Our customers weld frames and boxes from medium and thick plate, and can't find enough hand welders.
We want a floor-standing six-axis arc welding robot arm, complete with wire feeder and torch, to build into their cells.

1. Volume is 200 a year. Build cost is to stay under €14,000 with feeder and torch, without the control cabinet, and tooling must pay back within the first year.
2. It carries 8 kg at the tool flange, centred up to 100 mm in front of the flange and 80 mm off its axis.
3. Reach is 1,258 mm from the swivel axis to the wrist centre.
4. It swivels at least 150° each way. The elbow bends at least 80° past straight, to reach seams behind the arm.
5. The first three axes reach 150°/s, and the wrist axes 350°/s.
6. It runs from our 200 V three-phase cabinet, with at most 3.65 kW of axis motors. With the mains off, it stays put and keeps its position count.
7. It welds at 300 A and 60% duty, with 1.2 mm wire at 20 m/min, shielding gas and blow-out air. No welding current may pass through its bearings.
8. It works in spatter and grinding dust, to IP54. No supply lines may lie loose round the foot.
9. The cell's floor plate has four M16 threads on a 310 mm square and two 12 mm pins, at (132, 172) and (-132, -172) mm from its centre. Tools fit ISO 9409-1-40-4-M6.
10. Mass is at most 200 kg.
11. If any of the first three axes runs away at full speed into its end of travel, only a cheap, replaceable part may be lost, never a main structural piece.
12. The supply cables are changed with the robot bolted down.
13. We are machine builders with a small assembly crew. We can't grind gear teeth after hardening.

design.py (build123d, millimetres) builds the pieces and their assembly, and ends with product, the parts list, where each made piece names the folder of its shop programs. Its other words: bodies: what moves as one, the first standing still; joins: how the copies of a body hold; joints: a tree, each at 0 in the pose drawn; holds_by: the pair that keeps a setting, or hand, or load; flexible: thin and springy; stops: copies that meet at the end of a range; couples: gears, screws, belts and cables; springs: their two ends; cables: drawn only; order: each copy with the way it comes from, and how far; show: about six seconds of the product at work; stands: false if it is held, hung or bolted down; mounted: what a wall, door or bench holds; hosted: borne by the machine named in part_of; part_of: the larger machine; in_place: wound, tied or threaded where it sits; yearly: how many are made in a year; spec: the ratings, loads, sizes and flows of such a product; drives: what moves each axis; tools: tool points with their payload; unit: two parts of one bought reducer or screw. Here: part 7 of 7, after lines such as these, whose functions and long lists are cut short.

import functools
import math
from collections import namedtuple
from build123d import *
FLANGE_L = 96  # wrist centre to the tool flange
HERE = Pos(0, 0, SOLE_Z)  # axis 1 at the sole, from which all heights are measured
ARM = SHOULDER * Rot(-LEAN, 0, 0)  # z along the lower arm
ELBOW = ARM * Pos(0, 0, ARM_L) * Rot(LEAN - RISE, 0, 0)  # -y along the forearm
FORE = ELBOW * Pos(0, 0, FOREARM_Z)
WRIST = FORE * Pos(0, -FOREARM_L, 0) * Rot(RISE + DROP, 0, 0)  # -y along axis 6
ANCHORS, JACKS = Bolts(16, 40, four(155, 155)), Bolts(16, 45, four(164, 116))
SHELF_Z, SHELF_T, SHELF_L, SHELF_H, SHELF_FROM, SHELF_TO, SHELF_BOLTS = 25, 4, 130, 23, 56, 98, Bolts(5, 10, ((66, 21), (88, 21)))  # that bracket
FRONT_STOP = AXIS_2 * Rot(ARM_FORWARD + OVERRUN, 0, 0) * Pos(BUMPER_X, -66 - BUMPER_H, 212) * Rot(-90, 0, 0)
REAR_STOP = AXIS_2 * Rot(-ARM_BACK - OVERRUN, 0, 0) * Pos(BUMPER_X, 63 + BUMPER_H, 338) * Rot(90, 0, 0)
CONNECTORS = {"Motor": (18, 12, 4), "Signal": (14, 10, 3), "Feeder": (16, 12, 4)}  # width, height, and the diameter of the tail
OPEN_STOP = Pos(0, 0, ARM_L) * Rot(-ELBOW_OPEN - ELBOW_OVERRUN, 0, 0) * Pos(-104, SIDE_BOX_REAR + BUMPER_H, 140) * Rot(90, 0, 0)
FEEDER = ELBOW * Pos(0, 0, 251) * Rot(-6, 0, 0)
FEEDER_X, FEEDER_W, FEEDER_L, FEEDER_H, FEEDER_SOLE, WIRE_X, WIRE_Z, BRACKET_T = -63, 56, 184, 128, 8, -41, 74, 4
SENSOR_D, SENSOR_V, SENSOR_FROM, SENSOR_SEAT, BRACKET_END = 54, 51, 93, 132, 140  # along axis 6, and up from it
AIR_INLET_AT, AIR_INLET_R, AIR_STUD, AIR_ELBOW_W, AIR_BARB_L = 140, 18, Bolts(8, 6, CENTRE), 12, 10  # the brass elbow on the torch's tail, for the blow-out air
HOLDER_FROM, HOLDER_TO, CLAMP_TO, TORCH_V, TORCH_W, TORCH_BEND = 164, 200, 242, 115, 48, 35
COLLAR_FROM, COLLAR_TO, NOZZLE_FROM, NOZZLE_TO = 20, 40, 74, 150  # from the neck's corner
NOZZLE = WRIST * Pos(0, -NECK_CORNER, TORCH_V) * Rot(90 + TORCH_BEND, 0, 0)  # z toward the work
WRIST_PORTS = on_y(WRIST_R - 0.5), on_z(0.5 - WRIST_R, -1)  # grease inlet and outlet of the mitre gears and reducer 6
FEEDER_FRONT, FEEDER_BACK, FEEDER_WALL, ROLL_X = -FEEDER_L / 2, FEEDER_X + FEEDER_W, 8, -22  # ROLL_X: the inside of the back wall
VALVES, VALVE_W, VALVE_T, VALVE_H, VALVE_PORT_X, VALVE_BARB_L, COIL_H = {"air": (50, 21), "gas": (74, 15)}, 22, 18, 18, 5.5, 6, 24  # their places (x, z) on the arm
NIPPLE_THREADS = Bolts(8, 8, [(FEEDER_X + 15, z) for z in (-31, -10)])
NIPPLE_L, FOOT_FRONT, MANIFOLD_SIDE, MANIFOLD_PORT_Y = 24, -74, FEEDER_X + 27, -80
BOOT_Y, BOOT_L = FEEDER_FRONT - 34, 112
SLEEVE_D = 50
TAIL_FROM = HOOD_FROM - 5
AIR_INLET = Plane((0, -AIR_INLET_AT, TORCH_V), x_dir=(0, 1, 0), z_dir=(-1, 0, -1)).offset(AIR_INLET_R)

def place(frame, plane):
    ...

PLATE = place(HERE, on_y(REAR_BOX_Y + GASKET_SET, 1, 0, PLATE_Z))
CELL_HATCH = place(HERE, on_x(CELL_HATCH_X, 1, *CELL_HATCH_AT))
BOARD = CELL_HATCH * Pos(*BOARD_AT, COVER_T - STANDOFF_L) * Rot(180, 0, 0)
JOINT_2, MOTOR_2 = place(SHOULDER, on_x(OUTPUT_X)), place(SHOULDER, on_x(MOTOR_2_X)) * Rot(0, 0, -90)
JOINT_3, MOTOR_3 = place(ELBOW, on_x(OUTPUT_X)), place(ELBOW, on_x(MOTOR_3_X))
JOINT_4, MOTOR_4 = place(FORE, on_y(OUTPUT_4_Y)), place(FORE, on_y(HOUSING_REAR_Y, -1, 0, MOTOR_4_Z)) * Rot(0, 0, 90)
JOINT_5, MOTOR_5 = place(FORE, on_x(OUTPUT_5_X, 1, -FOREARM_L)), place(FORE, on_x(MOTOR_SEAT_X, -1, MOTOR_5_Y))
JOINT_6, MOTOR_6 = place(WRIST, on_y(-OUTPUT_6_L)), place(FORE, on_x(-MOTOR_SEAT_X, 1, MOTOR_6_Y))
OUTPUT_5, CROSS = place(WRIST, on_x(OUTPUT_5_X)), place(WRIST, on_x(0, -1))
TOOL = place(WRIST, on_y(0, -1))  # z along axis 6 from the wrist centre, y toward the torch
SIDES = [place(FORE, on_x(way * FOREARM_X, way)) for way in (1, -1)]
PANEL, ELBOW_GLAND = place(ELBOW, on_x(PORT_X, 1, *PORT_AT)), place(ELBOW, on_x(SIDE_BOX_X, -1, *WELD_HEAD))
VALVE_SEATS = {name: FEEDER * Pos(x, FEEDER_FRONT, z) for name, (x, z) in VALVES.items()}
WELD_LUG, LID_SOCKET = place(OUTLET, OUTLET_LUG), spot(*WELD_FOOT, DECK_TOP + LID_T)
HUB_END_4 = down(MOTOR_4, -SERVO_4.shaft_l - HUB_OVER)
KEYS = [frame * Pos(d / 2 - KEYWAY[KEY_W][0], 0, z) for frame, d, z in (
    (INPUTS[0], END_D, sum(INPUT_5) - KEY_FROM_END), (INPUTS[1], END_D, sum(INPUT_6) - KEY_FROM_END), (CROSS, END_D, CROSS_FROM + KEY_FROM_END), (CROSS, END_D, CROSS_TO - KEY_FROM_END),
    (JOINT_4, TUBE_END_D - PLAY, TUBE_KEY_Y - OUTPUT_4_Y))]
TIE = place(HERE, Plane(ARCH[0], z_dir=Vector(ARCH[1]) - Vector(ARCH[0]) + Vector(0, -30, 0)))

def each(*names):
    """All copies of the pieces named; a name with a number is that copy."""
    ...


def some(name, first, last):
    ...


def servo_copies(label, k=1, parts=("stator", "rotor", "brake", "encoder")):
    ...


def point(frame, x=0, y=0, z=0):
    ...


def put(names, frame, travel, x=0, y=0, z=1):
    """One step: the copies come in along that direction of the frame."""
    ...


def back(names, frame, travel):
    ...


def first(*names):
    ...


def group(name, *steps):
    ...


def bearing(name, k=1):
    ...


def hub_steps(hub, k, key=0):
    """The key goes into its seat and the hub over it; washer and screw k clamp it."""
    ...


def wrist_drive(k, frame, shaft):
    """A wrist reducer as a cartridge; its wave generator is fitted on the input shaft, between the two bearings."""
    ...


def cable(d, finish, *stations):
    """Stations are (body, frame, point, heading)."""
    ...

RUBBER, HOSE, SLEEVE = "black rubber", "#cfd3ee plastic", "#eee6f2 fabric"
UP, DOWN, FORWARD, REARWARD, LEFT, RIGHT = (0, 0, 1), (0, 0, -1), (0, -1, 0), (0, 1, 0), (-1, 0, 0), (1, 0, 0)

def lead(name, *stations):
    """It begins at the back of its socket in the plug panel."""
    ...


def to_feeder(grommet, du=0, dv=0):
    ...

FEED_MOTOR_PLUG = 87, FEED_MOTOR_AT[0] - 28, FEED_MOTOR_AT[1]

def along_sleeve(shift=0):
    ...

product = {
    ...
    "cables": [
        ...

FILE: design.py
        *[cable(3, RUBBER, ("elbow", FEEDER, FEED_MOTOR_PLUG, (0, -1, 0.6)), ("elbow", seat, (12, VALVE_T / 2, VALVE_H / 2 + COIL_H + 16), (-1, -0.2, 0)), ("elbow", seat, (0, VALVE_T / 2, VALVE_H / 2 + COIL_H), DOWN))
          for seat in VALVE_SEATS.values()],  # the valves' cores leave the feeder's lead at the motor's plug
        lead("sensor", ("elbow", ELBOW, (30, -111, 180), (-0.4, -0.8, 1)), to_feeder(0, 4, -5), ("elbow", FEEDER, (14, -160, 16), (-0.3, -1, 0.8)), ("elbow", FEEDER, (4, -225, 64), (0, -1, 0.8)), *along_sleeve(12)[:-1],
             ("tool", WRIST, (30, -70, 104), (0.6, -0.6, -0.5)), ("tool", WRIST, (52, -SENSOR_FROM - 14, SENSOR_V + 22), DOWN), ("tool", WRIST, (33, -SENSOR_FROM - 16, SENSOR_V), LEFT)),
        *[cable(9, HOSE, ("elbow", FEEDER, (x, FEEDER_FRONT - NIPPLE_L, z), FORWARD), ("elbow", ELBOW, (-30 + shift / 2, -250, 202 + shift / 2), (0.2, -1, -0.4)), ("elbow", ELBOW, (-22 + shift, -342 + shift / 2, 226), (0, 0, 1)),
                *along_sleeve(shift)[:-1], *end) for (x, z), shift, end in zip(NIPPLE_THREADS.points, (-8, 8), (
                    [("tool", place(WRIST, AIR_INLET), (along, 0, AIR_ELBOW_W / 2 + 1), LEFT) for along in (AIR_INLET_AT - TAIL_FROM, AIR_ELBOW_W / 2 + AIR_BARB_L)], along_sleeve(8)[-1:]))],
        cable(26, RUBBER, ("elbow", FEEDER, (WIRE_X, BOOT_Y - BOOT_L, WIRE_Z - 4), FORWARD), *along_sleeve()),
        cable(SLEEVE_D, SLEEVE, *along_sleeve()),
        cable(SLEEVE_D + 7, "#f0a800 fabric", ("elbow", TIE, (0, 0, -5), UP), ("elbow", TIE, (0, 0, 5), UP))],  # the sleeve's hook and loop tie
    "order": [
        first("Base"),
        put(["Stop dowel", "Stop diamond pin"], HERE, 15), put("Stop block", HERE, 20), put("Stop block screw", HERE, 40), put("Stop pad-1", HERE, 10, *RIGHT), put("Stop pad-2", HERE, 10, *LEFT),
        group("turret", first("Turret"), back("Tube cap", HERE, 140), back("Tube seal", HERE, 90),
              group("sun", first("Reducer 1 sun"), put("Centre gear", HERE, 35), put("Centre gear screw", HERE, 30), put(bearing("Sun"), HERE, 15)),
              group("reducer 1", first("Reducer 1 carrier", "Reducer 1 case", "Reducer 1 main bearing", "Reducer 1 sun bearing"), put("Case 1 O-ring", HERE, 40), back("Carrier 1 O-ring", HERE, 10),
                    back("Carrier dowel-1", HERE, 10), put("@sun", HERE, 50)),
              back("@reducer 1", HERE, 80), back("Case 1 screw", HERE, 60), back("Stop pin", HERE, 10), back("Stop pin screw", HERE, 45)),
        put("@turret", HERE, 60), back("Carrier 1 screw", HERE, 120), back("Drain fitting", HERE, 20), back("Earth lug-1", HERE, 10), back("Earth screw-1", HERE, 20),
        group("guide tube", first("Guide tube"), put("Tube O-ring", HERE, 200)), back("@guide tube", HERE, 290), back("Guide tube screw", HERE, 30),
        back("Bottom cover", HERE, 10), back("Bottom cover screw", HERE, 15),
        put("Tube insert", HERE, 20),
        put("Turret grease plug", HERE, 14), put("Eye bolt", HERE, 20), put("Bumper-1", FRONT_STOP, 20), put("Bumper-2", REAR_STOP, 20), put("Cable guard", HERE, 10), put("Guard screw", HERE, 20), put("Earth lug-2", HERE, 10), put("Earth screw-2", HERE, 20),
        group("motor 1", first(*servo_copies("Motor 1"), "Motor 1 oil seal"), back("Pinion", HERE, 50), back("End washer", HERE, 10), back("Pinion screw", HERE, 25)),
        put("@motor 1", HERE, 240), put("Motor 1 screw", HERE, 180),
        group("reducer 2", first("Reducer 2 carrier", "Reducer 2 case", "Reducer 2 main bearing"), put("Case 2 O-ring", JOINT_2, 50), back("Carrier 2 O-ring", JOINT_2, 10), back("Carrier dowel-2", JOINT_2, 10)),
        group("motor 2", first(*servo_copies("Motor 2")), back("Reducer 2 input gear", JOINT_2, 55), back("Draw bolt seal-1", JOINT_2, 5), back("Draw bolt-1", JOINT_2, 50)),
        back("@reducer 2", JOINT_2, 100), back("Case 2 screw", JOINT_2, 60), put("Input seal 2", JOINT_2, 90), put("@motor 2", JOINT_2, 160), put("Motor 2 screw", JOINT_2, 160),
        put("Motor lead clip", JOINT_2, 10), put("Motor clip screw", JOINT_2, 15),
        back("Lower arm", JOINT_2, 20), back("Carrier 2 washer", JOINT_2, 75), back("Carrier 2 screw", JOINT_2, 110), back("Arm grease plug-1", JOINT_2, 60), back("Shoulder cover", JOINT_2, 55), back("Shoulder cover screw", JOINT_2, 55),
        back("Conduit clip", JOINT_2, 65), back("Clip screw", JOINT_2, 75), back("Earth lug-3", JOINT_2, 10), back("Earth screw-3", JOINT_2, 20), put("Bumper-4", ARM * OPEN_STOP, 35),
        group("elbow", first("Elbow housing"),
              group("reducer 3", first("Reducer 3 carrier", "Reducer 3 case", "Reducer 3 main bearing"), put("Case 3 O-ring", JOINT_3, 50), back("Carrier 3 O-ring", JOINT_3, 10), back("Carrier dowel-3", JOINT_3, 10)),
              group("motor 3", first(*servo_copies("Motor 3")), back("Reducer 3 input gear", JOINT_3, 55), back("Draw bolt seal-2", JOINT_3, 5), back("Draw bolt-2", JOINT_3, 50)),
              back("@reducer 3", JOINT_3, 115), back("Case 3 screw", JOINT_3, 55), put("Input seal 3", JOINT_3, 105), put("@motor 3", JOINT_3, 170), put("Motor 3 screw", JOINT_3, 130),
              put("Elbow grease plug", ELBOW, 15, *FORWARD), back("Bumper-3", ELBOW, 20), back("Welding gland", JOINT_3, 15), back("Upper conduit fitting", JOINT_3, 20),
              put("Elbow grommet", ELBOW, 20), put(["Bulkhead dowel", "Bulkhead diamond pin"], JOINT_4, 10)),
        put("@elbow", JOINT_3, 45), back("Carrier 3 washer", JOINT_3, 75), back("Carrier 3 screw", JOINT_3, 100), back("Arm grease plug-2", JOINT_3, 60), back("Elbow cover", JOINT_3, 45), back("Elbow cover screw", JOINT_3, 50),
        put("Motor cover", JOINT_3, 40), put("Motor cover screw", JOINT_3, 50),
        group("forearm", first("Forearm"), put("Cable liner", JOINT_4, 40), put("Roll dowel", JOINT_4, 30),
              put(["Reducer 4 case", "Reducer 4 output", "Reducer 4 wave generator"], JOINT_4, 300), put("Output 4 screw", JOINT_4, 70), put("Drive tube", JOINT_4, 240), put("Drive tube screw", JOINT_4, 20),
              put(bearing("Tube"), JOINT_4, 35), put("Key-5", KEYS[4], 6, *RIGHT), put("Pulley 48", JOINT_4, 25), put("Pulley circlip", JOINT_4, 10), put(bearing("Liner"), JOINT_4, 12), put("Liner snap ring", JOINT_4, 10),
              put("Wrist housing", FORE, 110, *FORWARD),
              group("drive 5", *wrist_drive(1, JOINT_5, "Input shaft 5"), put("Wrist seal-1", JOINT_5, 20)), put("@drive 5", JOINT_5, 50), put(some("Wrist case screw", 1, 6), JOINT_5, 30), back("Wrist output screw", JOINT_5, 105),
              group("trunnion", first("Trunnion"), back(bearing("Small", 3), CROSS, 15), put("Spacer sleeve", CROSS, 45), put(bearing("Small", 4), CROSS, 15),
                    put("Cross shaft", CROSS, 70), put("Wrist seal-2", CROSS, 25), back("Mitre shim", CROSS, 20), *hub_steps("Mitre gear-1", 5, 3)),
              put("@trunnion", CROSS, 70), put("Trunnion screw", CROSS, 45), put(bearing("Fork"), CROSS, 35), put("Bearing retainer", CROSS, 25), put("Retainer screw", CROSS, 15),
              group("drive 6", *wrist_drive(2, JOINT_6, "Input shaft 6"), *hub_steps("Mitre gear-2", 6, 2)),
              put("@drive 6", TOOL, 55), put(some("Wrist case screw", 7, 12), TOOL, 50), put("Flange hub", TOOL, 25), put("Flange output screw", TOOL, 25),
              group("tool flange", first("Tool flange"), put("Dowel", TOOL, 20)), put("@tool flange", TOOL, 15), put("Flange rim screw", TOOL, 20), *[put(f"Wrist grease plug-{k}", place(WRIST, port), 10) for k, port in enumerate(WRIST_PORTS, 1)],
              *[step for k, motor, name in ((1, MOTOR_5, "motor 5"), (2, MOTOR_6, "motor 6")) for step in (
                  group(name, first(*servo_copies("Wrist motor", k)), back(f"Motor plate-{k}", motor, 30), put(some("Wrist motor screw", 2 * k - 1, 2 * k), motor, 115), *hub_steps(f"Pulley 20-{k}", k)),
                  back(f"@{name}", motor, 120), back(some("Motor plate screw", 4 * k - 3, 4 * k), motor, 20))],
              *hub_steps("Pulley 32", 3, 1), *hub_steps("Cross pulley", 4, 4), {"put": each("Belt 5", "Belt 6"), "in_place": "wound"},  # looped on, and tensioned by sliding the motors
              put("Lead clip", SIDES[0], 25), put("Lead clip screw", SIDES[0], 12), put("Side cover-1", SIDES[0], 30), put("Side cover-2", SIDES[1], 30), put(some("Side cover screw", 1, 4), SIDES[0], 40), put(some("Side cover screw", 5, 8), SIDES[1], 40)),
        back("Tube shroud", JOINT_4, 245), back("@forearm", JOINT_4, 280), put("Case 4 screw", JOINT_4, 230),  # with a key 300 long, from the rear
        group("bulkhead", first("Bulkhead"), put("Cable gland", JOINT_4, 15), back(servo_copies("Motor 4"), JOINT_4, 40), put("Motor 4 screw", JOINT_4, 25),
              put("Pulley 30", HUB_END_4, 30), put("Pulley 30 washer", HUB_END_4, 5), put("Pulley 30 screw", HUB_END_4, 15)),
        put("@bulkhead", JOINT_4, 150), put("Bulkhead screw", JOINT_4, 20), {"put": each("Belt 4"), "in_place": "wound"},  # looped on, and tensioned by sliding the motor
        put("Belt cover", JOINT_4, 35), put("Belt cover screw", JOINT_4, 75),
        group("panel", first("Plug panel"), back([f"{kind} lead socket" for kind in CONNECTORS], PANEL, 12), put("Panel grommet", PANEL, 10)), put("@panel", PANEL, 20), put("Panel screw", PANEL, 12),
        put([f"{kind} lead plug" for kind in CONNECTORS], PANEL, 12), put("Elbow hatch", PANEL, 25), put("Hatch screw", PANEL, 65),
        group("lid", first("Box lid"), put("Welding socket-2", HERE, 45), back("Lock nut M25-4", HERE, 45), put("Lower conduit fitting", HERE, 20), back("Lock nut M32-3", HERE, 20), put(["Lid grommet", "Welding grommet", "Signal grommet"], HERE, 15)),
        put("@lid", HERE, 45), put("Lid screw", HERE, 16),
        group("connector plate", first("Connector plate"), put(["Main socket", "Motor socket", "Signal socket", "Welding socket-1", "Hose coupling"], PLATE, 45),
              back([*some("Lock nut M32", 1, 2), *some("Lock nut M25", 1, 2), "Lock nut M12"], PLATE, 45), back("Harness bracket", PLATE, 30), put("Harness bracket screw", PLATE, 15),
              put("Harness clip", HERE, 10), put("Harness screw", HERE, 15)),
        put("Plate gasket", PLATE, 10), put("@connector plate", PLATE, SHELF_L + 10), put("Plate screw", PLATE, 20),
        group("battery hatch", first("Battery hatch"), put("Standoff", CELL_HATCH, 15), put("Cell holder", CELL_HATCH, 65), back("Lock nut M25-3", CELL_HATCH, 60), put("Battery board", BOARD, 60), put("Board screw", BOARD, 15)),
        put("@battery hatch", CELL_HATCH, 65), put("Battery hatch screw", CELL_HATCH, 15),
        put("Feeder bracket", ELBOW, 15), put("Bracket screw", ELBOW, 25),
        group("feeder", first("Feeder frame", "Feed motor", "Feed pinion", "Feed axle", "Feed roll", "Pivot pin", "Pressure arm", "Roll pin", "Pressure roll", "Centre guide", "End guide", "Outlet shield"),
              put("Feed motor screw", FEEDER, 70, *LEFT), back("Feeder sole", FEEDER, 15), back("Feeder manifold", FEEDER, 15), back("Sole screw", FEEDER, 50), put("Pressure spring", FEEDER, 45), put("Pressure knob", FEEDER, 20),
              group("valves", first("Valve arm"), put("Solenoid valve", FEEDER, 10, *REARWARD), put("Valve screw", FEEDER, 15, *FORWARD)), put("@valves", FEEDER, 25, *FORWARD), put("Valve arm screw", FEEDER, 15, *FORWARD),
              put("Feeder window", FEEDER, 10, *LEFT), put("Window screw", FEEDER, 15, *LEFT), put("Hose fitting", FEEDER, 25, *FORWARD),
              put("Feeder outlet", FEEDER, 25, *FORWARD), put("Cable boot", FEEDER, 20, *FORWARD), put("Welding lug", WELD_LUG, 10), put("Welding lug screw", WELD_LUG, 15)),
        put("@feeder", FEEDER, 40), put("Feeder bolt", FEEDER, 25, *LEFT),
        group("adapter", first("Flange adapter"), put("Adapter dowel", TOOL, 10)), put("@adapter", TOOL, 15), put("Flange screw", TOOL, 45),
        group("bracket", first("Torch bracket"), back("Sensor diamond pin", TOOL, 20)),
        group("sensor", first("Collision sensor"), put("Sensor dowel", TOOL, 40), put("Stem dowel", TOOL, 10), put("@bracket", TOOL, 50), put("Sensor screw", TOOL, 45)),
        put("@sensor", TOOL, 15), put("Adapter screw", TOOL, 40),
        group("holder", first("Torch holder"), back("Stem diamond pin", TOOL, 10), put(["Saddle dowel", "Saddle diamond pin"], TOOL, 10)),
        put("@holder", TOOL, 10), put("Holder screw", TOOL, 50), put("Pointer", TOOL, 20), put("Torch saddle", TOOL, 10), put("Saddle screw", TOOL, 60), put(["Torch dowel", "Torch diamond pin"], WRIST, 10),
        group("torch", first("Torch body", "Torch tail", "Torch neck", "Torch collar", "Nozzle holder", "Nozzle", "Contact tip"), put("Air elbow", place(WRIST, AIR_INLET), 12)),
        put("@torch", WRIST, 20), put("Clamp cap", WRIST, 10), put("Clamp screw", WRIST, 50),
        put("Torch hood", WRIST, 60), put("Right hood screw", WRIST, 15, *RIGHT), put("Left hood screw", WRIST, 15, *LEFT),
        *[{"put": [f"{name}-{k + 1}"], "path": [[0, 0, 55], [x, y, 0]]} for name, bolts in (("Jack nut", JACKS), ("Jack screw", JACKS), ("Anchor washer", ANCHORS), ("Anchor screw", ANCHORS)) for k, (x, y) in enumerate(bolts.points)]],
    "show": [
        {"move": {"swivel": -35, "shoulder": 52, "elbow": -14, "roll": 25, "bend": -35, "twist": -40}, "seconds": 1.4},
        {"move": {"swivel": -18, "shoulder": 48, "elbow": -8, "roll": 18, "bend": -41, "twist": -15, "feed": 360}, "seconds": 0.7, "steady": True},
        {"move": {"swivel": 0, "shoulder": 48, "elbow": -9, "roll": 0, "bend": -35, "twist": 0, "feed": 720}, "seconds": 0.7, "steady": True},
        {"move": {"swivel": 18, "shoulder": 48, "elbow": -8, "roll": -18, "bend": -41, "twist": 15, "feed": 1080}, "seconds": 0.7, "steady": True},
        {"move": {"swivel": 35, "shoulder": 52, "elbow": -14, "roll": -25, "bend": -35, "twist": 40, "feed": 1440}, "seconds": 0.7, "steady": True},
        {"move": {"swivel": 140, "shoulder": 20, "elbow": -5, "roll": -40, "bend": -10, "twist": 60}, "seconds": 1.2},
        {"move": {"swivel": 0, "shoulder": 0, "elbow": 0, "roll": 0, "bend": 0, "twist": 0}, "seconds": 1.2}],
    "spec": {"grams": 160000,
             "volts": 200, "watts": 3650, "ip": 54, "mates": [["Tool flange-1", "PCD 40"], ["Base-1", "holes 310"]],
             "flows": [{"of": "argon", "bar": 0.2, "in": point(WRIST, 0, -TAIL_FROM - 3, TORCH_V), "out": point(NOZZLE, 7, 0, NOZZLE_TO - 5), "bore": 2}],
             "loads": [{"on": "Tool flange-1", "newtons": 80, "way": [0, 0, -1], "at": point(TOOL, z=FLANGE_L + 110)}]},
}
